**Kick-off: four-rotor crop-spraying drone, 10 litres**

Contract sprayers with small, wet or steep plots still walk them with a knapsack. They need a battery drone that one crew carries on a small pick-up and flies all day from the field's edge. We plan 500 a year.

What it must do:
- Carry 10 litres (10 kg) of spray and empty the tank within one 10-minute flight.
- Cover a swath of at least 3 m from 1.5 m above the crop. The spray angle is set by hand, and nozzles must not drip when shut off.
- Fly programmed routes by satellite position, with a radio link to the pilot.
- Give full thrust of at least twice the loaded weight, for gusts.

What it must fit:
- Customers' chargers serve 44.4 V flight packs. Loaded hover may draw 2,800 W.
- It travels standing on a pick-up bed 1.2 m wide and 2.0 m long, under a cover 0.8 m high. Propellers may be turned by hand for this.
- Ready to fly with an empty tank, it weighs at most 17 kg, so that two people lift it easily.

What it must survive:
- Rain, dust, pesticide mist and a daily hose-down.
- Landing on a 15 degree slope without tipping. Only the landing gear may come within 40 mm of level ground.
- Hard landings of 5 g with a full tank: the tank stays on and the spray gear does not break.
- The whole loaded weight on one corner of the landing gear.

Service:
- The tank is filled from a can with the battery in place.
- A damaged arm is changed with hand tools while the other arms stay fixed.

Cost: aim for a factory cost under 3,000 dollars without the battery. Tooling must make sense at 500 a year. Processes and suppliers are open.

**Design reasoning**

**What the loads come to**

I budget 13.6 kg ready to fly with an empty tank, so 23.6 kg or 231 N at take-off. The drawn parts came out about 2 kg heavier, which the check at the end counts. Each rotor then lifts 58 N in hover. Twice the weight means at least 116 N a rotor at full power. A 5 g landing puts 1,160 N through the landing gear. With about 1.4 kg of tank and fittings, it also pulls 560 N on the tank's mounts.

**Propellers for a 2,800 W limit**

A 30 x 13 inch propeller gives 61 N at 2,340 rpm for about 2.28 N m. That is 2.28 x 245 = 559 W at the shaft, or 2,230 W for four. With motors and controllers about 82% efficient, the pack gives 2,720 W, or 61 A. For the same lift a 29 inch propeller needs 2,720 x 30/29 = 2,810 W, and a 24 inch one 3,400 W, which both break the limit.

At 3,460 rpm each propeller gives 132 N for 5.0 N m. The motor is rated at 3.5 N m and peaks at 5.5, so it covers hover continuously and full thrust for seconds.

**Rigid arms on a 1.2 m bed**

The motors sit 650 mm from the centre, so neighbouring blade tips pass with 157 mm between them. The craft flies diagonally to its arms. With the blades turned lengthwise it takes 1.68 x 1.03 m of the bed. Folding arms would save space that nobody asked for, and would add four joints with play and cost. The arms are fixed.

The motors hang under the arm tips with the propellers below. A motor on top would put the arm in the faster wash. The tank needs tall legs anyway, so the height under the arms is already there.

Each arm is a bought carbon tube, 35 mm with a 2 mm wall. Full thrust at 419 mm from the outer clamp's face gives 55 N m, and 55,000/1,619 mm³ = 34 MPa. Stiffness decides the material. The first bending mode is estimated at 50 Hz, above the 40 turns a second of a loaded hover. Full thrust, at 58 turns, takes the rotors through it for moments. The same tube in aluminium, at 70 instead of 120 GPa, would fall to about 38 Hz.

**Two plates and a ring of clamps**

Two 2.5 mm plates, 48 mm apart, hold each arm in two split clamps 46 mm apart. Carbon plates would save about 0.85 kg. I take laser-cut 7075 because the mass limit allows it, the cost aim favours it, and it accepts pressed-in nuts. These are of hardened stainless, since the sheet is hard. The hover limit overturns the choice of 7075 below. Clamps are milled and spacers turned, both in 6061. Routed phenolic walls close the sides.

**A motor that hangs**

I buy wound stators, magnets and 6901 bearings, and turn the base, bell and shaft. Lift goes from the shaft's collar into the lower bearing. A screwed retainer holds the rotor when it hangs at rest.

The pod holds the motor, the arm's end and the speed controller, whose heat leaves through the cover. At 2,000 pods and covers a year, die casting in A380 is the sensible process; milling each pod from a 96 mm block wastes most of it. The casting needs draft, and its sleeve is bored afterwards to fit the tube.

**Legs that also carry the spray**

A boom under the belly would spray where no rotor is overhead, since the discs begin 269 mm from the centre. Instead, two legs stand under one pair of arms, and each carries a boom out to a nozzle 22 mm beyond the motor's axis, in the wash. The tips lie 950 mm apart across the flight path. Their 110 degree fans run across it too.

The legs are 35 x 1 mm 6061 and stand 404 mm apart. The skids are 20 x 1.5 mm 7075 with foam sleeves. With 231 N on one skid's tip, 235 mm from its fitting, the skid sees 54,000/375 mm³ = 145 MPa. An even 5 g landing puts 290 N on each foam sleeve, centred 90 mm from the fitting, and gives about half of that. The leg's plain tube sees 59,000/883 mm³ = 67 MPa. The hose hole under its socket raises that locally, but 6061 yields at about 275 MPa. Skid tees and boom clamps are moulded in PA6-GF30, which suits their hollow shapes at 1,000 of each a year.

**Tank, filler and flow**

The tank is roto-moulded HDPE. Its mould costs far less than a pair of injection moulds, and 500 a year never pays that back. Its filler spout reaches beyond the frame's edge, so a can pours in from above without touching the battery.

Four welded bosses carry two aluminium bars that screw to the bottom plate. At 5 g each boss pulls 140 N at 62 mm from the bar's end screw. That is 8.7 N m, and 130 MPa at the countersunk hole.

Each tip passes 0.6 L/min at 3 bar, so two empty 10 litres in 8.3 minutes. A bought diaphragm pump gives 5 L/min open, and its bypass opens at 3.5 bar. Bought nozzle bodies have a diaphragm valve that shuts below 0.5 bar. Each hangs on a turned acetal eye round a hollow stainless spigot, and a hand knob sets the angle.

**Power, leads and hoses**

One 12 Ah pack feeds a board between the plates through 6 AWG leads and an anti-spark plug, which is the only isolator. Without a fuse a short could start a fire, so a 300 A fuse sits beside the battery socket, in a watertight holder. A blown fuse would drop the craft, but the motors together peak at 4 x 58 = 232 A, so only a short opens it. Even at 1 milliohm a cell, a short draws 50.4/0.012 = 4,200 A, and the fuse can break 20,000 A. Two 12 AWG leads and a signal lead run inside each arm. The boom hoses run inside legs and booms, out of the crop's reach. The satellite antenna stands on a mast 140 mm above the battery, away from the heavy currents.

**Building it and changing an arm**

Each arm is finished with its motor first. The bottom plate takes the board and electronics, then the arms, spacers and walls, then tank and pump from below. The top plate closes the frame. Legs follow, with the hoses drawn through while their feet are open.

The clamps are bolted from below, so the top plate comes off its own 24 screws while all arms stay clamped. Then one arm's caps come off. Under two of the arms those bolts also hold the leg socket, so that leg comes loose as well.

**Check against the brief**

- Payload of 10 litres: met; the 10 litre mark is 88 mm below the tank's top.
- Emptied in one 10-minute flight: 8.3 minutes at 3 bar. At the drawn weight a full tank's hover takes about 65 A, so a pack lasts 12/65 h = 11 minutes to flat, and the load falls as the tank empties. To be tested.
- Swath of 3 m: the fans' geometry covers 0.95 + 2 x 1.5 x tan 55 = 5.2 m; to be tested in the wash.
- Spray angle by hand: met. It swings about the boom, at 45 degrees to the flight path.
- No drip: to be tested.
- Routes and radio link: equipment fitted; to be tested.
- Thrust: 528/253 = 2.1 times the loaded weight on a fresh pack. At 100 rpm/V, 3,460 rpm takes 35 V before losses, so a pack sagging to 39 V leaves 4 V for them. To be tested late in a flight.
- 44.4 V pack: met. Hover within 2,800 W: missed by estimate. The fuse, the watertight electronics and the 30 inch propellers bring the loaded craft to about 253 N, which needs 2,720 x (253/244)^1.5 = 2,870 W; 29 inch propellers would need 2,970 W. To end that, the plates must be carbon after all. They save 8 N, for 2,720 x (245/244)^1.5 = 2,740 W, but they cost more, need bonded nuts, and the frame's bending mode must be worked out again. To be measured in hover.
- Bed and cover: met, 1.03 x 1.68 m of 1.2 x 2.0, and 0.70 m high of 0.8.
- Mass up to 17 kg: the drawn parts add up to between 15 and 16 kg, over my budget but inside the limit; to be weighed. Above 15 kg empty, take-off passes 25 kg, where some countries' rules change.
- Rain, dust, mist and hose-down: to be tested. The motors' open 6901 bearings must become sealed ones. The frame is not sealed, so the electronics keep the water out themselves, at some cost and weight. The speed controllers are potted, and the power board is cast in 2 mm of resin. The control units are bought to IP67; the flight controller's barometer feels the outside air through a membrane that keeps water out. A bead of silicone closes each plug and screw terminal inside the frame and the pods, and peels off when an arm is changed. The battery plug seals when mated, and a rubber plug closes the pack's balance socket whenever it is off the charger. For the hose-down the pack comes off and a rubber cap closes its socket. The resin, silicone, rubber plug and cap aren't in the model yet.
- Slope: met for standing, not shown for touching down. It stands safely, since even with the centre of mass up at the deck it tips only at atan(202/472) = 23 degrees. But a nozzle hangs 470 mm outside the skid, and in a level descent with its boom pointing uphill it could touch first. With the booms 180 mm up it would do so on slopes over atan(60/470) = 7 degrees. So they sit 260 mm up, for atan(140/470) = 16.6 degrees, which brings the spray nearer the propellers. A nozzle turned upright passes 3 mm under the propeller's screws, so the booms can go no higher. The nozzle needs a stop short of upright, not yet drawn. The nozzle cap's edge lies 15 mm further out and the skid's foam can squash by 8 mm, which leaves atan(132/485) = 15.2 degrees. That is 2 mm at the cap, which the boom's sag can use up, so the booms must be shortened and landings near 15 degrees tested.
- Ground clearance: met, above 40 mm: 52 mm at the tank's drain, 44 with the foam flat, and 140 mm at the nozzles.
- 5 g landing: the bars hold, at 130 of 6061's 275 MPa; the welds and the tank's roof are to be pull-tested, and the spray gear drop-tested. Landed on both skids' ends, each tee takes 5 x 253/2 = 630 N, more than the estimate below, so it must be made stronger. So must the leg beside its hose hole, which would see 3 x 184 = 552 MPa against 275.
- Weight on one corner: the tubes hold. At 253 N the skid sees 158 of about 500 MPa, and the leg 3 x 74 = 222 of 275 beside its hose hole. The moulded tee is the weak link, estimated to fail near 450 N; to be tested.
- Filling with the battery in place: met; the neck opens 28 mm outside the deck's edge.
- Arm change: met, at the price of lifting the top plate.
- Cost: not costed; parts and tooling must be priced before release. Fixed arms and the roto-moulded tank serve it; watertight electronics add to it, and carbon plates would add more.

Two more weak spots remain. The whole frame has a bending mode near 36 Hz that the rotors pass as the tank empties, so propellers must be balanced and the shake worked out, with a stiffer frame if it is too strong. The arm plugs are rated 60 A against a 58 A peak; their heating must be measured, or larger ones fitted.

The model that follows does not have the carbon plates yet. The estimate misses without them, so they go in before release. With them it passes by only 60 W, so hover power is then measured, and more mass must come off if it is over 2,800 W.

design.py (build123d, millimetres) builds the pieces and their assembly, and ends with product, the parts list, where each made piece names the folder of its shop programs. Its other words: bodies: what moves as one, the first standing still; joins: how the copies of a body hold; joints: a tree, each at 0 in the pose drawn; stops: copies that meet at the end of a range; springs: their two ends; cables: drawn only; order: each copy with the way it comes from, and how far; show: about six seconds of the product at work; bends: pressed aside as the other moves; carries: the load of its use; yearly: how many are made in a year; spec: the ratings, loads, sizes and flows of such a product; drives: what moves each axis; tools: tool points with their payload; balances: it walks, flies, swims or balances. Part 1 of 4:

FILE: design.py
"""Four-rotor crop-spraying drone, 10 litres. The booms run along x, the skids along y; the craft flies diagonally to both."""
import functools
import math

from build123d import *


# ---- Layout
MOTOR_R, ARM_Z = 650, 445
ARM_ANGLES = (0, 90, 180, 270)
SIDES = (0, 180)  # legs and booms stand under the arms along x
BLADE_ANGLES = (77, 31, 51, 0)
BODY_ANGLE = 45  # hull coordinates: u to starboard, v forward, turned so far from x and y
M3_CLEAR, M4_CLEAR, M5_CLEAR = 3.4, 4.5, 5.5
FITTED_M3 = 3.2  # the hole for a screw that locates
BUSH_D, BUSH_WALL, BUSH_HOLE = 6, 0.8, 6.2  # a bolt across a tube clamps a steel bush, not the tube
LEAD_IN, SEAL_SQUEEZE = 0.4, 0.4
CLINCH = {3: (4.2, 6.3, 1.5), 4: (5.4, 7.9, 2), 5: (6.4, 8.7, 2)}  # self-clinching nuts: hole, body, its height
SLIP, BOND, PRESS = 0.05, 0.06, 0.03  # on the diameter
TUBE_PLAY, MOULD_PLAY = 0.15, 0.25  # round a drawn tube: in a bored seat, in a moulded one

# ---- Centre frame
PLATE_T, FRAME_GAP = 2.5, 48
PLATE_TIP, TIP_HALF, PLATE_CORNER = 236, 26, 4
INSIDE_Z, CEILING_Z = ARM_Z - FRAME_GAP / 2, ARM_Z + FRAME_GAP / 2
BELLY_Z, DECK_Z = INSIDE_Z - PLATE_T, CEILING_Z + PLATE_T
WALL_R, WALL_T, WALL_L, WALL_H = 180, 2, 285, 47.6
TAB_L, TAB_H, TAB_AT = 20, 2.5, (-95, 0, 95)
SLOT_L, SLOT_W = 25, 2.4
CLAMP_R, CLAMP_W, CLAMP_T, CLAMP_GAP, CLAMP_PITCH = (179, 225), 52, 12, 1, 43
CLAMP_THREAD = 10  # from each face of a clamp's cap
DOWEL_D, DOWEL_L, DOWEL_SEAT, DOWEL_OUT, DOWEL_HOLE = 4, (10, 8), 3.98, 2, 4.2  # both locate their clamps in the plate, the inner one clocks the arm too
SPACER_D, SPACER_AT, SPACER_THREAD = 7, (150, 63), 9
TUBE_D, LEG_WALL, ARM_L = 35, 1, 435
ARM_WALL = 2  # the arm's first bending mode is 50 Hz, over the rotors' 31 to 40 turns a second in a hover

# ---- Motor pod: origin where the arm's axis meets the motor's, the arm along -x
POD_D, POD_HALF, POD_DRAFT, POD_EDGE = 96, 20, 0.5, 0.8
POD_FLOOR = (-4, -1)
POD_ROOM_D, POD_SKIRT_D, POD_ROOM_DRAFT = 89, 91, 0.8
COVER_D, COVER_T, COVER_PCD, COVER_BOSS_D, COVER_THREAD = 91, 2, 80, 8.5, 8
COVER_Z, RIDGE_W, RIDGE_H = POD_HALF - COVER_T, 26, 2.5
PRY_ANGLE, PRY_R, PRY_W, PRY_DEPTH = 45, 46.5, 6, 1.5  # a notch to lever the cover off its sealant
SLEEVE_D, SLEEVE_END, SLEEVE_SEAT = 39, -118, -47.5
SLEEVE_FLARE = [(-66, SLEEVE_D / 2), (-56, 20.2), (-46, 23), (-34, 30)]  # x and half width where it blends into the pod
CROSS_X, CROSS_Z, CROSS_HALF, CROSS_PAD = -80, -8, 19.6, 12
WINDOW_D, WINDOW_Z = 19, 7.5  # way of the leads, wide enough for their plug
PHASE_R, PHASE_ANGLES, PHASE_HOLE = 36, (-17, 0, 17), 6
BULLET_D, BULLET_PIN, BULLET_BODY, BULLET_Z = 4, 10, (5, 7), 11  # the phase leads' plugs
ESC, ESC_X, ESC_Z, ESC_CORNER, ESC_POST_Y, ESC_POST_D = (28, 72, 12.6), -8, 5, 6, 30, 8
HEAT_PAD, HEAT_PAD_Z = (22, 46), 16.3

# ---- Motor, 80 x 20 stator, in the pod's coordinates
BEARING_BORE, BEARING_D, BEARING_W, BEARING_RACE, BALL_PCD, BALL_D = 12, 24, 6, 15.8, 18, 3.2  # 6901
BEARING_SEAT, SHAFT_JOURNAL = BEARING_D - 0.01, BEARING_BORE - 0.01  # M7 and g6: the outer rings are pressed in, the inner ones slide
WAVE_BORE, WAVE_T, WAVE_GAP, WAVE_H = 12.3, 0.25, 1, 1.4
BASE_TOP, BASE_BOTTOM, BASE_D, BASE_FLANGE_Z = -2, -37, 50, -14
BASE_PILOT, BASE_PCD, BASE_WAIST, BASE_SHOULDER = 28, 40, 21, 36
STATOR_D, STATOR_BORE, STATOR_H, STATOR_TOP, SLOTS = 80, 30, 20, -15, 36
STATOR_BOTTOM = STATOR_TOP - STATOR_H
COIL_R, COIL_W, COIL_END, TOOTH_W = (28, 37.5), 4.7, 3, 2.6
MAGNETS, MAGNET_W, AIR_GAP = 42, 5, 0.5
RING_D, RING_BORE, RING_TOP, RING_BOTTOM = 88, 85, -14, -38
BELL_TOP, BELL_RIM_Z, BELL_FLOOR, BELL_FACE, BELL_FACE_D, BELL_BORE, BELL_FLOOR_D = -35.5, -39, -43.5, -50, 54, 81, 66
VENTS, VENT_D, VENT_PCD = 10, 9, 64
COLLAR_D, RETAINER_T = 15.5, 2

# ---- Propeller, carbon, 30 x 13 inch: 61 N at 2340 rpm, 132 N at 3460 rpm and 5.0 N m
HUB_D, HUB_T, HUB_BORE, HUB_PCD = 44, 8, 10, 28
PROP_PLATE_D, PROP_PLATE_T = HUB_D, 2
BLADE_EDGE, BLADE_CAMBER = 0.8, 0.05
BLADE = [  # radius, chord, pitch angle, thickness, middle of the chord ahead and up
    (12, 34, 0, 7.4, 0, 0), (30, 30, 2, 6.2, 0, 0), (50, 33, 12, 5.4, 0, 0), (74, 49, 23, 4.9, -2, -1), (101, 69, 25, 4.5, -4, -1),
    (137, 78, 21, 4.2, -2, 1), (181, 69, 16, 4, -1, 2), (228, 59, 13, 3.5, -1, 3), (274, 49, 11, 3, -1, 4), (316, 39, 9.5, 2.6, -1, 5),
    (347, 32, 8.5, 2.2, -1, 6), (365, 27, 8, 1.9, -1, 6.5), (376, 20, 8, 1.6, -2, 7), (381, 8, 8, 1.2, -3, 7)]
AIRFOIL = [(0, 0), (0.06, 0.55), (0.16, 0.88), (0.32, 1), (0.55, 0.83), (0.78, 0.47), (1, 0)]  # share of the chord, of the thickness

# ---- Legs, skids and booms
LEG_X = sum(CLAMP_R) / 2
SOCKET_D, SOCKET_H, SOCKET_FLANGE, SOCKET_LUG, SOCKET_PINCH = 41, 40, (62, 54, 4), 16, (-26, -31)
SOCKET_BLEND, SOCKET_CORNER, SLIT = 4.5, 5, 2
LEG_SCREW_Z = -20  # a stop screw in the socket keeps the leg from turning and dropping
LEG_HOSE_Z, LEG_HOSE_ANGLE, LEG_HOSE_D, BOOM_WINDOW_D = 362, 135, 10, 12
SKID_D, SKID_WALL, SKID_L, SKID_Z = 20, 1.5, 514, 18
FOAM_D, FOAM_L, FOAM_GRIP = 36, 180, 0.5
TEE_D, TEE_TOP, TEE_SEAT, TEE_BOLT_Z, TEE_EYE_D, TEE_EYE_L, TEE_BOSS_D, TEE_BOSS_UP = 40, 52, 19, 44, 26, 44, 11, 1
LEG_FOOT_Z = SKID_Z + TEE_SEAT
LEG_L = BELLY_Z - LEG_FOOT_Z
BOOM_D, BOOM_WALL, BOOM_Z = 18, 1, 260  # so high that an uphill nozzle clears a 15 degree slope
BRANCH_D, BRANCH_END, BRANCH_SEAT, COLLAR_Z = 23, 58, 20, (-30, 22)
COLLAR_PINCH, BRANCH_PINCH, PINCH_LUG_D, PINCH_LUG_W = (-22.5, -4), (50, -13.5), 8, 10
GUSSET, GUSSET_T = [(19, -10), (19, -26), (29, -14), (29, -10)], 3
GUIDE_X, GUIDE_BORE, GUIDE_SCREW_X, GUIDE_BOSS = (15, 32), 7.5, 26, (7, 12.6)  # the hose guide

# ---- Nozzle: origin on the boom's axis over the tip, +x outboard
NOZZLE_X = 672
SPIGOT_START, SPIGOT_COLLAR, SPIGOT_COLLAR_D, JOURNAL_D, JOURNAL_END, SPIGOT_END = -49, (-29, -18.5), 26, 14, 16.8, 28
SPIGOT_BORE, SPIGOT_SCREW_X, GALLERY_D, GALLERY_W = 3.5, -33, 10, 8
SEAL_AT, SEAL_GROOVE_D, SEAL_GROOVE_W, SEAL_CORD = (-10, 9), 11.7, 2, 1.5
KNOB_THREAD, KNOB_D, KNOB_X, KNOB_RELIEF, KNOB_TAP = 10, 42, (17, 34), 3, 13
KEY_FLATS, KEY_START, KEY_PLAY, KNOB_WASHER_D = 11, 14.4, 0.2, 36
HOLDER_D, HOLDER_X, HOLDER_EDGE, HOLDER_FLAT = 53, (-17, 15), 8, -23
G14, G14_PITCH, G14_CORE, G18, G18_PITCH, G18_CORE = 13.16, 1.337, 11.8, 9.73, 0.907, 8.8  # pipe threads G1/4 and G1/8
FITTING_THREAD_L, PORT_THREAD_L, HOLDER_PORT, HOLDER_LEAD, GALLERY_HOLE = 7, 11, 6, 0.8, 4
BOOM_L = NOZZLE_X + SPIGOT_COLLAR[0] - LEG_X - BRANCH_SEAT
STEM_D, STEM_TOP, STEM_NECK, STEM_END = 35, -24.5, -78, -95
BAYONET_D, LUG_D, LUG_R, LUG_Z, LUG_DETENT, BAYONET_TURN = 30, 5, 17.3, -87.5, 0.4, 90
VALVE_Z, VALVE_BOSS_D, VALVE_CAP_D, VALVE_CAP_X, VALVE_NOSE_D = -54, 30, 44, (-53, -21), 20
VALVE_SEAT, VALVE_LIFT, VALVE_BOSS_END, VALVE_D, VALVE_NECK, VALVE_STEM, VALVE_STEM_END = -26, 2, -30, 22, 8, 6, -48
DIAPHRAGM_D, DIAPHRAGM_T, SPRING_X = 28, 0.8, (-45, -33)
CAP_TOP, CAP_LEDGE, CAP_BOTTOM, CAP_D, CAP_TIP_D, CAP_WING, CAP_WALL = -79, -99.5, -120, 40, 30, 46, 2.5
TIP_FLANGE_D, TIP_FLANGE_T, TIP_D, TIP_FLATS, TIP_SEAL_D = 15, 2.5, 10, 8, 22

# ---- Tank, in hull coordinates
TANK_HALF, TANK_TOP, TANK_BOTTOM, KEEL_Z, TANK_WALL = 147, 398, 104, 82, 3
KEEL_HALF, KEEL_ROOT, KEEL_R, KEEL_BLEND, SHOULDER_R, FOOT_R, TANK_EDGE = 19, 55, 24, 40, 45, 25, 20
BULGE, BULGE_HALF, BULGE_EDGE, LOBE, LOBE_AT, BULGE_R, LOBE_R = 104, 84, 88, 64, 104, (400, 35), 12  # depths
TICKS, TICK_U, TICK_W, TICK_DEPTH = (145, 189, 232, 274, 310), 112, 2, 0.6  # every 2 litres
SPOUT_AT, SPOUT_TILT, SPOUT_D, SPOUT_EDGE, SPOUT_BLEND, SPOUT_HOLE = (0, 240, 375), 15, 96, 6, 3, 70  # its mouth stands clear of the frame
SPOUT_RISE, SPOUT_BEND, SPOUT_SLOPE, SPOUT_L = 48, 60, 15, 170
NECK_THREAD, NECK_PITCH, NECK_H, NECK_BORE, LID_D, LID_H, LID_T = 80, 3, 20, 65, 86, 18, 3
BAR, BAR_U, HANGER_V, BAR_SCREW_V = (20, 240, 6), 64, 50, 112
HANGER_D, HANGER_FLANGE, HANGER_HOLE, HANGER_THREAD, HANGER_SINK = 18, (36, 3), 12, 12, 11.4
OUTLET_V, OUTLET_HOLE, OUTLET_DROP, DRAIN_Z = 55, 16, 11, (-27, -18)
PUMP_AT, PUMP_FOOT, PUMP_HOLES = (62, 133, 228), 26, [(x, z) for x in (42, 82) for z in (-31, 31)]
INLET_D, DELIVERY_D, PUMP_PORT = 10.5, 6.5, (26, 44)
MOUNT_T, BRACKET_T, BRACKET_U, BRACKET_BOTTOM, BRACKET_FLANGE, BRACKET_BEND, BRACKET_CORNER = 3, 4, (92, 156), 185, 36, 5, 5
BRACKET_V = PUMP_AT[1] - PUMP_FOOT - MOUNT_T
BRACKET_HOLES = [(u, BRACKET_V - 24) for u in (106, 142)]
BRACKET_WINDOW = (24, 170, 285)  # width, height, its middle over the floor
SPLIT_AT, SPLIT_ARM, SPLIT_EAR, PUSH_IN = (0, PUMP_AT[1], BELLY_Z - 7), 22, (0, 12), 14  # hose tee

# ---- Battery and mast
PACK, PACK_Y, PACK_EDGE, PAD_T = (120, 188, 72), 35, 6, 3
PACK_TRAY, PACK_TRAY_Y, PACK_TRAY_GAP = (118, 194, 2), 32, 3  # the straps pass under it, so that the deck stays shut
PACK_SCREW_X, PACK_SCREW_Y = 52, (-56, 0, 112)
STRAP_W, STRAP_T, STRAP_Y = 38, 1.5, (-31, 30)
PLUG_AT, PLUG_W, PLUG_H, PLUG_EARS = (-104, -75), 32, 16, 21
FUSE, FUSE_AT, FUSE_EARS = (32, 88, 30), (-154, 5), 20
MAST_Y, MAST_D, MAST_BORE, MAST_TOP, MAST_SOCKET = 163, 5, 5.1, 691, 11
FOOT_D, FOOT_T, FOOT_BOSS, FOOT_H, FOOT_PCD, FOOT_ANGLES = 31, 3, 11, 24, 23, (30, 150, 270)
HEAD_D, HEAD_T, HEAD_H, HEAD_CONE = 44, 2, 15, (8, 17)
GPS_D, GPS_H, GPS_LEAD_AT = 90, 10, (-24, 148)

# ---- Electronics, in hull coordinates
BOARD_AF, BOARD_T, BOARD_POST, POST_THREAD, TRAY_POST = 110, 2, 8, 6, 12
BOARD_HOLES = [(u, v) for u in (-20, 20) for v in (-44, 44)]
BOARD_Z = INSIDE_Z + BOARD_POST
TRAY, TRAY_CORNER, TRAY_Z = (54, 102), 6, BOARD_Z + BOARD_T + TRAY_POST
XT60, XT30 = (16, 16, 8.4, 7.2, 2.7), (10, 10, 5.2, 5, 1.9)  # length, width, height, pitch and hole of the pins
LUGS = {XT60: (6, 13.5, 1.8), XT30: (5, 11, 1)}  # the sockets' holding lugs: ahead of the pins, pitch, hole
PLUS_PIN = {XT60: XT60[3] / 2, XT30: -XT30[3] / 2}  # seen from above, toward the mouth: plus is the left pin of an XT60PW-F and the right one of an XT30PW-F
VOLTS, PEAK_AMPS, SUPPLY_PADS = 44.4, 58, [(-42, 12), (-42, -12)]  # a motor's peak; plus, minus
TERMINAL_AF, TERMINAL_H, TERMINAL_HOLE, RING_LUG_T = 14, 8, 8, 1.5
CONTROLLER, CONTROLLER_PAD, UNIT_PAD, PAD_CORNER = (40, 60, 15), (36, 56, 3), (38, 22, 2), 3
POWER_MODULE, EXPANSION, RECEIVER, RADIO = (46, 34, 14), (48, 34, 13), (40, 24, 12), (40, 28, 12)
UNITS_AT = [(8, -105), (0, 105), (-38, -114), (-112, 26)]
LAMP, LAMP_Y, LAMP_SCREW, LAMP_BOSS_Y, LAMP_LEAD_Y, LAMP_HOLE = (42, 40, 10), -3.5, 14, 17.5, 9, 11
LEAD_HOLES, LEAD_Y, LEAD_HOLE_D, AERIAL_AT, SMA_HOLE = (-78, 46), -5, 14, -5, 6.5  # along the port wall
GROMMET_HOLE, PUMP_LEAD_AT, AERIAL_LEAD_AT = 13, (155, 22), (-92, -112)  # each lead's plug passes its hole, and a slit grommet closes it

UP = (Align.CENTER, Align.CENTER, Align.MIN)
DOWN = (Align.CENTER, Align.CENTER, Align.MAX)
CUT = Mode.SUBTRACT


def turn(angle, x, y=0):
    c, s = math.cos(math.radians(angle)), math.sin(math.radians(angle))
    return (x * c - y * s, x * s + y * c)


def circle_of(pcd, angles=(45, 135, 225, 315)):
    return [turn(a, pcd / 2) for a in angles]


def hull(u, v, *z):
    """Hull coordinates as the product's."""
    return (*turn(BODY_ANGLE, u, v), *z)


def profile(points, plane=Plane.XZ):
    """A half section to revolve: (radius, z), or (x, radius) on Plane.XY."""
    return plane * Face(Wire.make_polygon([(*p, 0) for p in points]))


def rod(d, start, end, along="z", at=(0, 0), mode=Mode.ADD):
    """A round boss or hole from start to end along an axis, at the two other coordinates."""
    middle, (a, b) = (start + end) / 2, at
    place, rotation = {"x": ((middle, a, b), (0, 90, 0)), "y": ((a, middle, b), (90, 0, 0)), "z": ((a, b, middle), (0, 0, 0))}[along]
    with Locations(place):
        Cylinder(d / 2, abs(end - start), rotation=rotation, mode=mode)


def block(x, y, z, mode=Mode.ADD):
    """A box between two values on each axis."""
    with Locations((sum(x) / 2, sum(y) / 2, sum(z) / 2)):
        Box(*(abs(b - a) for a, b in (x, y, z)), mode=mode)


def ring(d, bore, start, end):
    with BuildPart() as part:
        rod(d, start, end)
        rod(bore, start, end, mode=CUT)
    return part.part


def revolved(points):
    with BuildPart() as part:
        revolve(profile(points), Axis.Z)
    return part.part


def bends(points, radii):
    """The corners of a run, each rounded: (start, middle, end) of its arc, and the ways in and out."""
    points = [Vector(p) for p in points]
    radii = radii if isinstance(radii, (list, tuple)) else [radii] * (len(points) - 2)
    for a, b, c, r in zip(points, points[1:], points[2:], radii):
        into, out = (b - a).normalized(), (c - b).normalized()
        half = math.radians(into.get_angle(out)) / 2
        leg = r * math.tan(half)
        yield b - into * leg, b + (out - into).normalized() * (r / math.cos(half) - r), b + out * leg, into, out


def bent_path(points, radii):
    arcs = list(bends(points, radii))
    ends = [Vector(points[0]), *(p for arc in arcs for p in (arc[0], arc[2])), Vector(points[-1])]
    return Wire([Edge.make_line(a, b) for a, b in zip(ends[::2], ends[1::2])] + [Edge.make_three_point_arc(*arc[:3]) for arc in arcs])


def rounded_outline(points, radii):
    """A closed outline with a radius at each corner."""
    arcs = list(bends([points[-1], *points, points[0]], radii))
    return Face(Wire([edge for this, following in zip(arcs, arcs[1:] + arcs[:1])
                      for edge in (Edge.make_three_point_arc(*this[:3]), Edge.make_line(this[2], following[0]))]))


# ======== Centre frame
PLATE_OUTLINE = [turn(a, PLATE_TIP, s * TIP_HALF) for a in ARM_ANGLES for s in (-1, 1)]
CLAMP_BOLTS = [turn(a, r, s * CLAMP_PITCH / 2) for a in ARM_ANGLES for r in CLAMP_R for s in (-1, 1)]
SPACERS = [turn(a, SPACER_AT[0], s * SPACER_AT[1]) for a in ARM_ANGLES for s in (-1, 1)]
MAST_SCREWS = [(x, MAST_Y + y) for x, y in circle_of(FOOT_PCD, FOOT_ANGLES)]
PLUG_SCREWS = [hull(PLUG_AT[0] - 11, PLUG_AT[1] + s * PLUG_EARS) for s in (-1, 1)] + [hull(FUSE_AT[0] + s * FUSE_EARS, FUSE_AT[1]) for s in (-1, 1)]  # the battery socket's, the fuse holder's
SPLIT_SCREW = hull(SPLIT_AT[0] + SPLIT_EAR[0], SPLIT_AT[1] + SPLIT_EAR[1])
WALL_SLOTS = [(*turn(a + BODY_ANGLE, WALL_R + WALL_T / 2, t), a + BODY_ANGLE + 90, SLOT_L, SLOT_W) for a in ARM_ANGLES for t in TAB_AT]
CLAMP_DOWELS = [turn(a, r) for a in ARM_ANGLES for r in CLAMP_R]
PACK_SCREWS = [(s * PACK_SCREW_X, y) for s in (-1, 1) for y in PACK_SCREW_Y]
HANGERS, BAR_SCREWS = ([(su * BAR_U, sv * v) for su in (-1, 1) for sv in (-1, 1)] for v in (HANGER_V, BAR_SCREW_V))
TOP_HOLES = {M3_CLEAR: CLAMP_BOLTS + SPACERS + MAST_SCREWS, CLINCH[3][0]: PLUG_SCREWS + PACK_SCREWS, GROMMET_HOLE: [GPS_LEAD_AT]}
BOTTOM_HOLES = {M3_CLEAR: CLAMP_BOLTS + SPACERS + [hull(*p) for p in BOARD_HOLES] + [SPLIT_SCREW], DOWEL_HOLE: CLAMP_DOWELS, CLINCH[4][0]: [hull(*p) for p in BRACKET_HOLES],
                CLINCH[5][0]: [hull(*p) for p in BAR_SCREWS], GROMMET_HOLE: [hull(*PUMP_LEAD_AT), hull(*AERIAL_LEAD_AT)]}
TAIL_HOLES = {M3_CLEAR: [(s * LAMP_SCREW, LAMP_Y) for s in (-1, 1)], LAMP_HOLE: [(0, LAMP_LEAD_Y)]}
PORT_HOLES = {LEAD_HOLE_D: [(t, LEAD_Y) for t in LEAD_HOLES], SMA_HOLE: [(AERIAL_AT, 0)]}
TRAY_OUTLINE = [(sx * TRAY[0] / 2, sy * TRAY[1] / 2) for sx, sy in ((1, -1), (1, 1), (-1, 1), (-1, -1))]


def routed(outline, thickness, holes, slots=()):
    with BuildPart() as part:
        with BuildSketch():
            add(outline)
            for d, places in holes.items():
                with Locations(*places):
                    Circle(d / 2, mode=CUT)
            for x, y, angle, length, width in slots:
                with Locations((x, y)):
                    SlotOverall(length, width, rotation=angle, mode=CUT)
        extrude(amount=thickness)
    return part.part


def make_top_plate():
    return routed(rounded_outline(PLATE_OUTLINE, PLATE_CORNER), PLATE_T, TOP_HOLES, WALL_SLOTS)


def make_bottom_plate():
    return routed(rounded_outline(PLATE_OUTLINE, PLATE_CORNER), PLATE_T, BOTTOM_HOLES, WALL_SLOTS)


def wall_outline():
    """A strip with three tabs on each long edge; the router leaves R1 at their roots."""
    edge, radii = [(-WALL_L / 2, -WALL_H / 2)], [0.5]
    for t in TAB_AT:
        edge += [(t - TAB_L / 2, -WALL_H / 2), (t - TAB_L / 2, -WALL_H / 2 - TAB_H), (t + TAB_L / 2, -WALL_H / 2 - TAB_H), (t + TAB_L / 2, -WALL_H / 2)]
        radii += [1.1, 0.5, 0.5, 1.1]
    edge, radii = edge + [(WALL_L / 2, -WALL_H / 2)], radii + [0.5]
    return rounded_outline(edge + [(-x, -y) for x, y in edge], radii * 2)


def make_side_wall():
    return routed(wall_outline(), WALL_T, {})


def make_tail_wall():
    return routed(wall_outline(), WALL_T, TAIL_HOLES)


def make_port_wall():
    return routed(wall_outline(), WALL_T, PORT_HOLES)


def make_tray():
    return routed(rounded_outline(TRAY_OUTLINE, TRAY_CORNER), WALL_T, {M3_CLEAR: BOARD_HOLES})


CLAMP_HOLES = [(0, s * CLAMP_PITCH / 2) for s in (-1, 1)]


def clamp_half(hole):
    """About the tube's axis x. The bolts close the gap between two halves on the tube."""
    with BuildPart() as part:
        block((-CLAMP_T / 2, CLAMP_T / 2), (-CLAMP_W / 2, CLAMP_W / 2), (-FRAME_GAP / 2, -CLAMP_GAP / 2))
        rod(TUBE_D, -CLAMP_T, CLAMP_T, "x", mode=CUT)
        for place in CLAMP_HOLES:
            rod(hole, -FRAME_GAP, 0, at=place, mode=CUT)
    return part.part


def make_arm_clamp():
    with BuildPart() as part:
        add(clamp_half(M3_CLEAR))
        rod(DOWEL_SEAT, -FRAME_GAP, 0, mode=CUT)
    return part.part


def make_clamp_cap():
    """Built upside down. Bolted from below, so that the top plate comes off its own screws while arms and legs stay clamped."""
    with BuildPart() as part:
        add(clamp_half(2.5))
        for place in CLAMP_HOLES:
            rod(3, -FRAME_GAP / 2, CLAMP_THREAD - FRAME_GAP / 2, at=place, mode=CUT)
            rod(3, -CLAMP_GAP / 2, -CLAMP_GAP / 2 - CLAMP_THREAD, at=place, mode=CUT)
    return part.part


def make_frame_spacer():
    with BuildPart() as part:
        rod(SPACER_D, 0, FRAME_GAP)
        chamfer(part.edges().filter_by(GeomType.CIRCLE), LEAD_IN)
        for start, end in ((0, SPACER_THREAD), (FRAME_GAP, FRAME_GAP - SPACER_THREAD)):
            rod(3, start, end, mode=CUT)
            rod(2.5, start, end + math.copysign(2, end - start), mode=CUT)
    return part.part


ARM_START = MOTOR_R + SLEEVE_SEAT - ARM_L


def make_arm_tube():
    """Along x from its inner end; it comes cut and drilled."""
    with BuildPart() as part:
        rod(TUBE_D, 0, ARM_L, "x")
        rod(TUBE_D - 2 * ARM_WALL, 0, ARM_L, "x", mode=CUT)
        rod(DOWEL_D + 0.1, -TUBE_D, 0, at=(CLAMP_R[0] - ARM_START, 0), mode=CUT)
        rod(BUSH_HOLE, -TUBE_D, TUBE_D, "y", (MOTOR_R + CROSS_X - ARM_START, CROSS_Z), CUT)
    return part.part


def make_arm_liner():
    """Keeps the leads off the tube's cut edge."""
    r = TUBE_D / 2 - ARM_WALL + 0.2
    return revolved([(r - 1.5, -1.5), (TUBE_D / 2, -1.5), (TUBE_D / 2, 0), (r, 0), (r, 7), (r - 0.6, 8), (r - 1.5, 8)])


def bush(reach):
    return ring(BUSH_D, BUSH_D - 2 * BUSH_WALL, -reach, reach)


def make_pod_bush():
    return bush(CROSS_HALF)


# ======== Motor pod
ESC_POSTS = [(ESC_X, s * ESC_POST_Y) for s in (-1, 1)]
PHASE_PLACES, ESC_FACE = circle_of(2 * PHASE_R, PHASE_ANGLES), ESC_X + ESC[0] / 2


def pod_rooms():
    """Half sections of the room for the speed controller and of the skirt over the motor."""
    room, skirt, seat = POD_ROOM_D / 2, POD_SKIRT_D / 2, COVER_D / 2 + 0.3
    return ([(0, POD_FLOOR[1]), (room - POD_ROOM_DRAFT - 1, POD_FLOOR[1]), (room - POD_ROOM_DRAFT, POD_FLOOR[1] + 1), (room, COVER_Z), (seat, COVER_Z), (seat + 0.1, POD_HALF), (0, POD_HALF)],
            [(0, POD_FLOOR[0]), (skirt - POD_ROOM_DRAFT - 1, POD_FLOOR[0]), (skirt - POD_ROOM_DRAFT, POD_FLOOR[0] - 1), (skirt, -POD_HALF), (0, -POD_HALF)])


@functools.cache
def pod_casting():
    """The pod as it leaves the die, before the sleeve's core is drawn."""
    with BuildPart() as part:
        revolve(profile([(0, -POD_HALF), (POD_D / 2 - POD_DRAFT, -POD_HALF), (POD_D / 2, 0), (POD_D / 2 - POD_DRAFT, POD_HALF - POD_EDGE),
                         (POD_D / 2 - POD_DRAFT - POD_EDGE, POD_HALF), (0, POD_HALF)]), Axis.Z)
        rod(SLEEVE_D, SLEEVE_END, SLEEVE_FLARE[0][0], "x")
        for x, half in SLEEVE_FLARE:
            with BuildSketch(Plane.YZ.offset(x)):
                Ellipse(half, SLEEVE_D / 2)
        loft()
        with BuildSketch(Plane.XY):  # pads under the cross bolt's head and nut
            with Locations((CROSS_X, 0)):
                RectangleRounded(CROSS_PAD, 2 * CROSS_HALF + 1.4, 1.5)
        pad = part.pending_faces[0]
        extrude(amount=CROSS_Z - 5.5, taper=1.5)
        extrude(pad, amount=2, taper=15)
        for room in pod_rooms():
            revolve(profile(room), Axis.Z, mode=CUT)
        with BuildSketch(Plane.XY.offset(POD_FLOOR[1])):  # the cover's bosses run into the wall
            with PolarLocations(COVER_PCD / 2, 4, 45):
                Circle(COVER_BOSS_D / 2)
                Rectangle((POD_D - COVER_PCD) / 2 - 2, COVER_BOSS_D, align=(Align.MIN, Align.CENTER))
        extrude(amount=COVER_Z - POD_FLOOR[1], taper=2)
        with Locations(*[(*p, POD_FLOOR[1]) for p in ESC_POSTS]):
            Cone(ESC_POST_D / 2 + 0.3, ESC_POST_D / 2, ESC_Z - POD_FLOOR[1], align=UP)
    return part.part


def make_motor_pod():
    with BuildPart() as part:
        add(pod_casting())
        rod(TUBE_D + TUBE_PLAY, SLEEVE_END, SLEEVE_SEAT, "x", mode=CUT)
        with Locations(Plane.YZ.offset(SLEEVE_END)):
            Cone((TUBE_D + TUBE_PLAY) / 2 + LEAD_IN, (TUBE_D + TUBE_PLAY) / 2, LEAD_IN, align=UP, mode=CUT)
        rod(WINDOW_D, SLEEVE_SEAT, -POD_ROOM_D / 2 + 4, "x", (0, WINDOW_Z), CUT)
        rod(BUSH_HOLE, -POD_D, POD_D, "y", (CROSS_X, CROSS_Z), CUT)
        for s in (-1, 1):
            block((SLEEVE_END, CROSS_X + CROSS_PAD), (s * CROSS_HALF, s * POD_D), (-POD_HALF, POD_HALF), CUT)
        rod(BASE_PILOT, *POD_FLOOR, mode=CUT)
        for place in circle_of(BASE_PCD):
            rod(M4_CLEAR, *POD_FLOOR, at=place, mode=CUT)
        for place in PHASE_PLACES:
            rod(PHASE_HOLE, *POD_FLOOR, at=place, mode=CUT)
        for place in circle_of(COVER_PCD):
            rod(3, COVER_Z - COVER_THREAD, COVER_Z, at=place, mode=CUT)
            rod(2.5, COVER_Z - COVER_THREAD - 2, COVER_Z, at=place, mode=CUT)
        for place in ESC_POSTS:
            rod(3, POD_FLOOR[0], ESC_Z, at=place, mode=CUT)
        with BuildSketch(Plane.XY.offset(POD_HALF)):
            with PolarLocations(PRY_R + PRY_W / 2, 1, PRY_ANGLE):
                SlotCenterToCenter(PRY_W, PRY_W)
        extrude(amount=-COVER_T - PRY_DEPTH, mode=CUT)
    return part.part


def make_pod_cover():  # bedded on a bead of sealant
    """Two crossed ridges stiffen it over the heat pad; its screws lie low between them."""
    with BuildPart() as part:
        rod(COVER_D, 0, COVER_T)
        for plane in (Plane.XZ, Plane.YZ):
            extrude(profile([(-RIDGE_W / 2, COVER_T), (RIDGE_W / 2, COVER_T), (0, COVER_T + RIDGE_H)], plane), amount=COVER_D, both=True)
        Cone(COVER_D / 2, COVER_D / 2 - 0.3, 2 * (COVER_T + RIDGE_H), align=UP, mode=Mode.INTERSECT)
        for place in circle_of(COVER_PCD):
            rod(M3_CLEAR, 0, COVER_T, at=place, mode=CUT)
    return part.part


def make_speed_controller():
    """Potted in a tray, with its heat spreader on top and three sockets for the phase leads in its outer side."""
    with BuildPart() as part:
        with BuildSketch(Plane.XY.offset(ESC_Z)):
            with Locations((ESC_X, 0)):
                RectangleRounded(ESC[0], ESC[1], ESC_CORNER)
        extrude(amount=ESC[2])
        chamfer(part.edges().group_by(Axis.Z)[-1], 0.8)
        add(make_heat_pad(), mode=CUT)
        for place in ESC_POSTS:
            rod(M3_CLEAR, ESC_Z, COVER_Z, at=place, mode=CUT)
            rod(7, ESC_Z + 4, COVER_Z, at=place, mode=CUT)
        for _, y in PHASE_PLACES:
            rod(BULLET_D, ESC_FACE - BULLET_PIN, ESC_FACE, "x", (y, BULLET_Z), CUT)
    return part.part


def make_phase_plug():
    """Slim enough to pass its hole in the pod's floor before the grommet goes in."""
    with BuildPart() as part:
        rod(BULLET_D + 0.02, -BULLET_PIN, 0, "x")
        rod(BULLET_BODY[0], 0, BULLET_BODY[1], "x")
    return part.part


def make_heat_pad():
    """2 mm thick, drawn as the cover squeezes it."""
    with BuildPart() as part:
        block((ESC_X - HEAT_PAD[0] / 2, ESC_X + HEAT_PAD[0] / 2), (-HEAT_PAD[1] / 2, HEAT_PAD[1] / 2), (HEAT_PAD_Z, COVER_Z))
    return part.part


# ======== Motor
def chamfered(points, *corners, by=LEAD_IN):
    """A half section with the corners of those numbers broken."""
    out = []
    for k, p in enumerate(points):
        if k in corners:
            out += [tuple(Vector(p) + (Vector(points[j % len(points)]) - Vector(p)).normalized() * by)[:2] for j in (k - 1, k + 1)]
        else:
            out.append(p)
    return out


BASE_SECTION = chamfered([
    (BEARING_SEAT / 2, BASE_TOP), ((BASE_PILOT - SLIP) / 2, BASE_TOP), ((BASE_PILOT - SLIP) / 2, POD_FLOOR[0]), (BASE_D / 2, POD_FLOOR[0]), (BASE_D / 2, BASE_FLANGE_Z),
    (BASE_SHOULDER / 2, BASE_FLANGE_Z), (BASE_SHOULDER / 2, STATOR_TOP), ((STATOR_BORE - BOND) / 2, STATOR_TOP), ((STATOR_BORE - BOND) / 2, BASE_BOTTOM),
    (BEARING_SEAT / 2, BASE_BOTTOM), (BEARING_SEAT / 2, BASE_BOTTOM + BEARING_W), (BASE_WAIST / 2, BASE_BOTTOM + BEARING_W),
    (BASE_WAIST / 2, BASE_TOP - BEARING_W), (BEARING_SEAT / 2, BASE_TOP - BEARING_W)], 0, 1, 3, 4, 8, 9)
SHAFT_TOP, SHAFT_END, SHAFT_THREAD, SHAFT_END_THREAD = BASE_TOP + WAVE_GAP, BELL_FACE - HUB_T + 0.5, 10, 15
SHAFT_SECTION = chamfered([
    (0, SHAFT_TOP), (SHAFT_JOURNAL / 2, SHAFT_TOP), (SHAFT_JOURNAL / 2, BASE_BOTTOM), (COLLAR_D / 2, BASE_BOTTOM), (COLLAR_D / 2, BELL_FLOOR),
    ((BEARING_BORE + PRESS) / 2, BELL_FLOOR), ((BEARING_BORE + PRESS) / 2, BELL_FACE + 0.3), ((HUB_BORE - SLIP) / 2, BELL_FACE + 0.3), ((HUB_BORE - SLIP) / 2, SHAFT_END), (0, SHAFT_END)], 1, 6, 8)
BELL_SECTION = chamfered([
    (BELL_BORE / 2, BELL_TOP), ((RING_BORE - BOND) / 2, BELL_TOP), ((RING_BORE - BOND) / 2, RING_BOTTOM), (RING_D / 2, RING_BOTTOM), (RING_D / 2, BELL_RIM_Z),
    (BELL_FACE_D / 2, BELL_FACE), (BEARING_BORE / 2, BELL_FACE), (BEARING_BORE / 2, BELL_FLOOR), (BELL_FLOOR_D / 2, BELL_FLOOR), (BELL_BORE / 2, RING_BOTTOM - 0.5)], 1, 7)
RING_SECTION = chamfered([(RING_BORE / 2, RING_TOP), (RING_D / 2, RING_TOP), (RING_D / 2, RING_BOTTOM), (RING_BORE / 2, RING_BOTTOM)], 0, 1, by=0.3)
VENT_PLACES = circle_of(VENT_PCD, [360 * k / VENTS for k in range(VENTS)])


def make_motor_base():
    with BuildPart() as part:
        revolve(profile(BASE_SECTION), Axis.Z)
        for place in circle_of(BASE_PCD):
            rod(4, STATOR_TOP, POD_FLOOR[0], at=place, mode=CUT)
    return part.part


def make_motor_shaft():
    """Its collar takes the lift into the lower bearing; its end centres the propeller, whose middle screw draws the bell on to the collar."""
    with BuildPart() as part:
        revolve(profile(SHAFT_SECTION), Axis.Z)
        rod(5, SHAFT_TOP - SHAFT_THREAD, SHAFT_TOP, mode=CUT)
        rod(4.2, SHAFT_TOP - SHAFT_THREAD - 3, SHAFT_TOP, mode=CUT)
        rod(4, SHAFT_END, SHAFT_END + SHAFT_END_THREAD, mode=CUT)
        rod(3.3, SHAFT_END, SHAFT_END + SHAFT_END_THREAD + 2, mode=CUT)
    return part.part


def make_motor_bell():
    with BuildPart() as part:
        revolve(profile(BELL_SECTION), Axis.Z)
        for place in VENT_PLACES:
            rod(VENT_D, BELL_FACE, BELL_TOP, at=place, mode=CUT)
        for place in circle_of(HUB_PCD):
            rod(4, BELL_FACE, BELL_FLOOR, at=place, mode=CUT)
    return part.part


def make_rotor_ring():
    return revolved(RING_SECTION)


def make_retainer():
    """Seats on the shaft's end, so that its screw's force stays out of the bearings; it carries no torque."""
    return ring(COLLAR_D, M5_CLEAR, SHAFT_TOP, SHAFT_TOP + RETAINER_T)


def make_wave_washer():
    """Three waves, drawn a little into both its seats. It takes up the lengths' scatter and draws the shaft up with 30 N, the way the lift acts."""
    def rim(d):
        return Edge.make_spline([Vector(*turn(a, d / 2), (WAVE_GAP - WAVE_T + (WAVE_H - WAVE_T) * math.cos(math.radians(3 * a))) / 2) for a in range(0, 360, 15)], periodic=True)

    with BuildPart() as part:
        add(Solid.extrude(Face.make_surface_from_curves(rim(WAVE_BORE), rim(COLLAR_D)), (0, 0, WAVE_T)))
    return part.part


def make_bearing_inner():
    with BuildPart() as part:
        add(ring(BEARING_RACE, BEARING_BORE, 0, BEARING_W))
        with Locations((0, 0, BEARING_W / 2)):
            Torus(BALL_PCD / 2, BALL_D / 2 + 0.1, mode=CUT)
    return part.part


def make_bearing_outer():  # with its balls, drawn as one ring
    with BuildPart() as part:
        revolve(profile(chamfered([(BEARING_RACE / 2 + 0.3, 0), (BEARING_D / 2, 0), (BEARING_D / 2, BEARING_W), (BEARING_RACE / 2 + 0.3, BEARING_W)], 1, 2, by=0.3)), Axis.Z)
        with Locations((0, 0, BEARING_W / 2)):
            Torus(BALL_PCD / 2, BALL_D / 2)
    return part.part


def make_stator_core():
    with BuildPart() as part:
        with BuildSketch(Plane.XY.offset(STATOR_BOTTOM)):
            Circle(STATOR_D / 2)
            Circle(STATOR_D / 2 - 1.5, mode=CUT)
            with PolarLocations(STATOR_D / 2, SLOTS, 180 / SLOTS):
                Rectangle(5, 1.6, mode=CUT)
            with PolarLocations(sum(COIL_R) / 2, SLOTS):
                Rectangle(COIL_R[1] - COIL_R[0] + 3, TOOTH_W)
            Circle(COIL_R[0] - 0.4)
            with PolarLocations(STATOR_BORE / 2 + 6, 8, 22.5):
                Circle(3, mode=CUT)
            Circle(STATOR_BORE / 2, mode=CUT)
        extrude(amount=STATOR_H)
    return part.part


def make_stator_winding():
    """A coil on every tooth, and the ring of their connections."""
    with BuildPart() as coil:
        block(COIL_R, (-COIL_W / 2, COIL_W / 2), (STATOR_BOTTOM - COIL_END, STATOR_TOP + COIL_END))
        chamfer(coil.edges().filter_by(Axis.X), 1.4)
        block(COIL_R, (-TOOTH_W / 2, TOOTH_W / 2), (STATOR_BOTTOM, STATOR_TOP), CUT)
    with BuildPart() as part:
        add(ring(2 * PHASE_R + 4, 2 * PHASE_R - 4, STATOR_TOP + COIL_END - 1, STATOR_TOP + COIL_END + 1))
        with PolarLocations(0, SLOTS):
            add(coil.part)
    return part.part


def make_magnet_set():
    """42 arc magnets in a comb that spaces them."""
    outside, inside = (RING_BORE - BOND) / 2, STATOR_D / 2 + AIR_GAP
    with BuildPart() as part:
        add(ring(2 * outside, 2 * inside, BELL_TOP, STATOR_TOP))
        with Locations((0, 0, STATOR_BOTTOM + 0.5)), PolarLocations(inside, MAGNETS):
            Box(6, 2 * math.pi * inside / MAGNETS - MAGNET_W, STATOR_H, align=UP, mode=CUT)
    return part.part


# ======== Propeller
def blade_line(row, side):
    """Points from the leading to the trailing edge: the upper face (side 1) or the lower one (-1)."""
    r, chord, pitch, thick, ahead, up = row
    across, rise = turn(pitch, chord)
    camber = BLADE_CAMBER * chord * min(pitch / 6, 1)
    return [Vector(r, ahead + across * (0.5 - s), up + rise * (0.5 - s) + camber * 4 * s * (1 - s) + side * (BLADE_EDGE + (thick - BLADE_EDGE) * f) / 2) for s, f in AIRFOIL]


def blade_section(row):
    upper, lower = blade_line(row, 1), blade_line(row, -1)[::-1]
    steps = list(range(len(AIRFOIL)))
    return Face(Wire([Edge.make_spline(upper, parameters=steps), Edge.make_line(upper[-1], lower[0]), Edge.make_spline(lower, parameters=steps), Edge.make_line(lower[-1], upper[0])]))


@functools.cache
def make_propeller_ccw():
    """Turns anticlockwise seen from above, cambered face up; origin in the middle of the solid hub, into which the blades' roots swell."""
    with BuildPart() as blade:
        loft([blade_section(row) for row in BLADE])
    with BuildPart() as part:
        rod(HUB_D, -HUB_T / 2, HUB_T / 2)
        with PolarLocations(0, 2):
            add(blade.part)
        rod(HUB_BORE, -HUB_T, HUB_T, mode=CUT)
        for place in circle_of(HUB_PCD):
            rod(M4_CLEAR, -HUB_T, HUB_T, at=place, mode=CUT)
    return part.part


def make_propeller_cw():
    with BuildPart() as part:
        add(make_propeller_ccw())
        mirror(about=Plane.XZ, mode=Mode.REPLACE)
    return part.part


HUB_SCREWS = [*circle_of(HUB_PCD), (0, 0)]  # the four outer ones carry the torque


def make_propeller_plate():
    return routed(Face(Wire.make_circle(PROP_PLATE_D / 2)), PROP_PLATE_T, {M4_CLEAR: HUB_SCREWS})


# ======== Legs, skids and booms
SOCKET_BOLTS = [(r - LEG_X, s * CLAMP_PITCH / 2) for r in CLAMP_R for s in (-1, 1)]


def socket_outline():
    """The collar and its pinch lug, with the cutter's radius between them."""
    with BuildSketch() as outline:
        Circle(SOCKET_D / 2)
        Rectangle(SOCKET_FLANGE[0] / 2, SOCKET_LUG, align=(Align.MAX, Align.CENTER))
        fillet(outline.vertices().filter_by(lambda p: -SOCKET_D / 2 < p.X < 0), SOCKET_BLEND)
    return outline.sketch


def make_leg_socket():
    """Hangs from z = 0 on the arm clamps' four bolts; slit, with a pinch bolt on the inboard side."""
    length, width, thick = SOCKET_FLANGE
    with BuildPart() as part:
        with BuildSketch():
            RectangleRounded(length, width, SOCKET_CORNER)
        extrude(amount=-thick)
        extrude(socket_outline(), amount=-SOCKET_H)
        rod(TUBE_D + TUBE_PLAY, -SOCKET_H, 0, mode=CUT)
        with Locations((0, 0, -SOCKET_H)):
            Cone((TUBE_D + TUBE_PLAY) / 2 + LEAD_IN, (TUBE_D + TUBE_PLAY) / 2, LEAD_IN, align=UP, mode=CUT)
        for place in SOCKET_BOLTS:
            rod(M3_CLEAR, -thick, 0, at=place, mode=CUT)
        block((-length, 0), (-SLIT / 2, SLIT / 2), (-SOCKET_H, 0), CUT)
        rod(M4_CLEAR, -SOCKET_LUG, SOCKET_LUG, "y", SOCKET_PINCH, CUT)
        rod(3, 0, SOCKET_D, "y", (0, LEG_SCREW_Z), CUT)
    return part.part


def make_leg_tube():
    """Along z from its foot. The hose enters under the socket and leaves into the boom."""
    with BuildPart() as part:
        rod(TUBE_D, 0, LEG_L)
        rod(TUBE_D - 2 * LEG_WALL, 0, LEG_L, mode=CUT)
        rod(BUSH_HOLE, -TUBE_D, TUBE_D, "x", (0, TEE_BOLT_Z - TEE_SEAT), CUT)
        rod(BOOM_WINDOW_D, 0, TUBE_D, "x", (0, BOOM_Z - LEG_FOOT_Z), CUT)
        rod(FITTED_M3, 0, TUBE_D, "y", (0, LEG_L + LEG_SCREW_Z), CUT)
        with Locations(Rot(0, 0, LEG_HOSE_ANGLE)):
            rod(LEG_HOSE_D, 0, TUBE_D, "x", (0, LEG_HOSE_Z - LEG_FOOT_Z), CUT)
    return part.part


def make_leg_grommet():
    """Along x from the leg's axis, drawn as it bends to the wall: flange, neck and lip."""
    outside, inside = TUBE_D, TUBE_D - 2 * LEG_WALL
    with BuildPart() as part:
        for d, bore, across in ((outside + 3, outside, LEG_HOSE_D + 4), (outside, inside, LEG_HOSE_D), (inside, inside - 3, LEG_HOSE_D + 1.5)):
            with BuildPart():
                rod(across, 0, TUBE_D, "x")
                add(ring(d, bore, -across, across), mode=Mode.INTERSECT)
        rod(BOOM_HOSE[0] + 0.2, 0, TUBE_D, "x", mode=CUT)
    return part.part


TEE_ROOM = [(0, 5), (SKID_D / 2 - 1, 5), (TUBE_D / 2 - 2, TEE_SEAT - 2), (TUBE_D / 2 - 2, TEE_SEAT), ((TUBE_D + MOULD_PLAY) / 2, TEE_SEAT),
            ((TUBE_D + MOULD_PLAY) / 2, TEE_TOP - 0.6), ((TUBE_D + MOULD_PLAY) / 2 + 0.6, TEE_TOP), (0, TEE_TOP)]
TEE_BOSSES = [(TEE_BOLT_Z, TEE_D / 2 + TEE_BOSS_UP), (0, TEE_EYE_D / 2 + TEE_BOSS_UP)]  # height and reach of the two cross bolts


def tee_outside():
    with BuildPart() as part:
        revolve(profile([(0, 2), (TEE_EYE_D / 2 - 1.5, 2), (TEE_D / 2, TEE_SEAT - 2.5), (TEE_D / 2, TEE_TOP), (0, TEE_TOP)]), Axis.Z)
        rod(TEE_EYE_D, -TEE_EYE_L / 2, TEE_EYE_L / 2, "y")
        for z, reach in TEE_BOSSES:
            rod(TEE_BOSS_D, -reach, reach, "x", (0, z))
    return part.part


def make_skid_tee():
    """Origin on the skid's axis y; the leg stands on a ledge in the socket."""
    with BuildPart() as part:
        add(tee_outside())
        revolve(profile(TEE_ROOM), Axis.Z, mode=CUT)
        rod(SKID_D + MOULD_PLAY, -TEE_EYE_L, TEE_EYE_L, "y", mode=CUT)
        for z, reach in TEE_BOSSES:
            rod(BUSH_HOLE, -reach, reach, "x", (0, z), CUT)
    return part.part


def make_tee_bush():
    return bush(TEE_BOSSES[0][1])


def make_skid_bush():
    return bush(TEE_BOSSES[1][1])


def make_skid_tube():
    with BuildPart() as part:
        rod(SKID_D, -SKID_L / 2, SKID_L / 2, "y")
        rod(SKID_D - 2 * SKID_WALL, -SKID_L / 2, SKID_L / 2, "y", mode=CUT)
        rod(BUSH_HOLE, -SKID_D, SKID_D, "x", mode=CUT)
    return part.part


def make_skid_sleeve():
    return ring(FOAM_D, SKID_D - FOAM_GRIP, 0, FOAM_L)


def make_skid_plug():
    """Lies flush in the tube's end."""
    r = SKID_D / 2 - SKID_WALL + 0.2
    return revolved([(0, 0), (r, 0), (r, -11), (r - 1, -12), (r - 3, -12), (r - 3, -3), (0, -3)])


def boom_clamp_outside():
    with BuildPart() as part:
        rod(TEE_D, *COLLAR_Z)
        rod(BRANCH_D, 0, BRANCH_END, "x")
        with BuildSketch(Plane.XZ):
            with Locations((COLLAR_PINCH[0] + 3, COLLAR_PINCH[1])):
                SlotCenterToCenter(6, PINCH_LUG_D)
            with Locations((BRANCH_PINCH[0], BRANCH_PINCH[1] + 3)):
                SlotCenterToCenter(6, PINCH_LUG_D, rotation=90)
        extrude(amount=PINCH_LUG_W / 2, both=True)
        extrude(profile(GUSSET), amount=GUSSET_T / 2, both=True)
        rod(GUIDE_BOSS[0], 0, GUIDE_BOSS[1], "y", (GUIDE_SCREW_X, 0))
    return part.part


BRANCH_SLIT_X = 30

def make_boom_clamp():
    """Origin where the boom's axis x meets the leg's; collar and branch are slit. The hose guide keys it, so its pinch bolts are drawn up lightly, to take up the play."""
    with BuildPart() as part:
        add(boom_clamp_outside())
        rod(TUBE_D + MOULD_PLAY, *COLLAR_Z, mode=CUT)
        rod(BOOM_D + MOULD_PLAY, BRANCH_SEAT, BRANCH_END, "x", mode=CUT)
        rod(BOOM_WINDOW_D, 0, BRANCH_SEAT, "x", mode=CUT)
        block((-TEE_D, 0), (-SLIT / 2, SLIT / 2), COLLAR_Z, CUT)
        block((BRANCH_SLIT_X, BRANCH_END), (-SLIT / 2, SLIT / 2), (-BRANCH_D, 0), CUT)
        for place in (COLLAR_PINCH, BRANCH_PINCH):
            rod(M3_CLEAR, -PINCH_LUG_W, PINCH_LUG_W, "y", place, CUT)
        rod(M3_CLEAR, 0, BRANCH_D, "y", (GUIDE_SCREW_X, 0), CUT)
    return part.part


PLUG_R = (BOOM_D - 2 * BOOM_WALL - 0.25) / 2  # of what slips into the boom's ends, where one screw holds it
GUIDE_SECTION = chamfered([
    (GUIDE_BORE / 2, GUIDE_X[0]), (BOOM_WINDOW_D / 2 - 0.1, GUIDE_X[0]), (BOOM_WINDOW_D / 2 - 0.1, BRANCH_SEAT), (PLUG_R, BRANCH_SEAT),
    (PLUG_R, GUIDE_X[1]), (GUIDE_BORE / 2, GUIDE_X[1])], 0, 1, 4, 5, by=0.7)


def make_hose_guide():
    """Built about z, which lies along the boom. Its nose keys the clamp to the leg's window and keeps the hose off that edge."""
    with BuildPart() as part:
        revolve(profile(GUIDE_SECTION), Axis.Z)
        rod(3, 0, BOOM_D, "y", (0, GUIDE_SCREW_X), CUT)
    return part.part


BOOM_SCREW_X = BOOM_L + SPIGOT_SCREW_X - SPIGOT_COLLAR[0]


def make_boom_tube():
    with BuildPart() as part:
        rod(BOOM_D, 0, BOOM_L, "x")
        rod(BOOM_D - 2 * BOOM_WALL, 0, BOOM_L, "x", mode=CUT)
        rod(FITTED_M3, -BOOM_D, 0, "y", (BOOM_SCREW_X, 0), CUT)
        rod(FITTED_M3, 0, BOOM_D, "y", (GUIDE_SCREW_X - BRANCH_SEAT, 0), CUT)
    return part.part


# ======== Nozzle; the turned pieces are built about z, which lies along the boom
SPIGOT_SECTION = chamfered([
    (0, SPIGOT_START), (PLUG_R, SPIGOT_START), (PLUG_R, SPIGOT_COLLAR[0]), (SPIGOT_COLLAR_D / 2, SPIGOT_COLLAR[0]), (SPIGOT_COLLAR_D / 2, SPIGOT_COLLAR[1]),
    ((JOURNAL_D - 2 * SLIP) / 2, SPIGOT_COLLAR[1]), ((JOURNAL_D - 2 * SLIP) / 2, JOURNAL_END), (KNOB_THREAD / 2, JOURNAL_END), (KNOB_THREAD / 2, SPIGOT_END), (0, SPIGOT_END)], 1, 3, 6, 8, by=0.8)
SPIGOT_GROOVES = [(z - SEAL_GROOVE_W / 2, z + SEAL_GROOVE_W / 2, SEAL_GROOVE_D) for z in SEAL_AT] + [
    (-GALLERY_W / 2, GALLERY_W / 2, GALLERY_D), (JOURNAL_END, JOURNAL_END + KNOB_RELIEF, KNOB_THREAD - 2.2)]
SPIGOT_BORE_END, SPIGOT_TAP, SPIGOT_SCREW_DEPTH = 1.5, 9, 4.5


def make_nozzle_spigot():
    """A hollow banjo pin: the liquid leaves it by a cross hole between two O-rings."""
    with BuildPart() as part:
        revolve(profile(SPIGOT_SECTION), Axis.Z)
        for start, end, d in SPIGOT_GROOVES:
            revolve(profile([(d / 2, start), (JOURNAL_D, start), (JOURNAL_D, end), (d / 2, end)]), Axis.Z, mode=CUT)
        rod(SPIGOT_BORE, SPIGOT_START, SPIGOT_BORE_END, mode=CUT)
        rod(G18, SPIGOT_START, SPIGOT_START + SPIGOT_TAP, mode=CUT)
        rod(G18_CORE, SPIGOT_START, SPIGOT_START + SPIGOT_TAP + 2, mode=CUT)
        rod(GALLERY_HOLE, -JOURNAL_D, JOURNAL_D, "x", mode=CUT)
        for s in (-1, 1):
            block((s * KEY_FLATS / 2, s * JOURNAL_D), (-JOURNAL_D, JOURNAL_D), (KEY_START, JOURNAL_END), CUT)
        rod(3, -PLUG_R + SPIGOT_SCREW_DEPTH - 0.8, -BOOM_D, "y", (0, SPIGOT_SCREW_X), CUT)
        rod(2.5, -PLUG_R + SPIGOT_SCREW_DEPTH, -BOOM_D, "y", (0, SPIGOT_SCREW_X), CUT)
    return part.part


def make_nozzle_holder():
    """The banjo eye, with a G1/4 port for the nozzle body on its flat at +x."""
    with BuildPart() as part:
        rod(HOLDER_D, *HOLDER_X)
        fillet(part.edges().filter_by(GeomType.CIRCLE), HOLDER_EDGE)
        rod(JOURNAL_D, *HOLDER_X, mode=CUT)
        chamfer(part.edges().filter_by(GeomType.CIRCLE).filter_by(lambda e: e.radius == JOURNAL_D / 2), HOLDER_LEAD)
        block((-HOLDER_FLAT, HOLDER_D), (-HOLDER_D, HOLDER_D), HOLDER_X, CUT)
        rod(G14, -HOLDER_FLAT - PORT_THREAD_L, HOLDER_D, "x", mode=CUT)
        rod(G14_CORE, -HOLDER_FLAT - PORT_THREAD_L - 3, HOLDER_D, "x", mode=CUT)
        rod(HOLDER_PORT, 0, HOLDER_D, "x", mode=CUT)
    return part.part


KNOB_SECTION = chamfered([(0, KNOB_X[0]), (KNOB_D / 2, KNOB_X[0]), (KNOB_D / 2, KNOB_X[1]), (0, KNOB_X[1])], 1, 2, by=1.5)
KNOB_CORE, KNOB_CORE_END = 8.5, KNOB_X[0] + KNOB_TAP + 2.4


def make_aim_knob():
    """Knurled, and slackened to aim the nozzle. Tight, it squeezes the friction washer from 1.8 to 1.5."""
    with BuildPart() as part:
        revolve(profile(KNOB_SECTION), Axis.Z)
        rod(KNOB_THREAD, KNOB_X[0], KNOB_X[0] + KNOB_TAP, mode=CUT)
        rod(KNOB_CORE, KNOB_X[0], KNOB_CORE_END, mode=CUT)
    return part.part


KNOB_WASHER_T = KNOB_X[0] - HOLDER_X[1]


def make_knob_washer():
    """Keyed on the journal's flats, so that a nozzle that is knocked round does not turn the knob."""
    with BuildPart() as part:
        with BuildSketch():
            Circle(KNOB_WASHER_D / 2)
            with BuildSketch(mode=CUT):
                Circle((JOURNAL_D + KEY_PLAY) / 2)
                Rectangle(KEY_FLATS + KEY_PLAY, KNOB_WASHER_D, mode=Mode.INTERSECT)
        extrude(amount=KNOB_WASHER_T)
    return part.part


def make_friction_washer():
    return ring(SPIGOT_COLLAR_D, JOURNAL_D + 0.5, SPIGOT_COLLAR[1], HOLDER_X[0])


def make_o_ring():
    with BuildPart() as part:
        Torus((SEAL_GROOVE_D + SEAL_CORD) / 2 - 0.1, SEAL_CORD / 2)
    return part.part


def make_push_in_fitting():
    """G1/8 to a 6 mm hose; its thread points to +z."""
    with BuildPart() as part:
        rod(G18, 0, FITTING_THREAD_L)
        rod(12, -PUSH_IN - 2, 0)
        rod(4, -PUSH_IN, FITTING_THREAD_L, mode=CUT)
        rod(6, -PUSH_IN - 2, -2, mode=CUT)
    return part.part
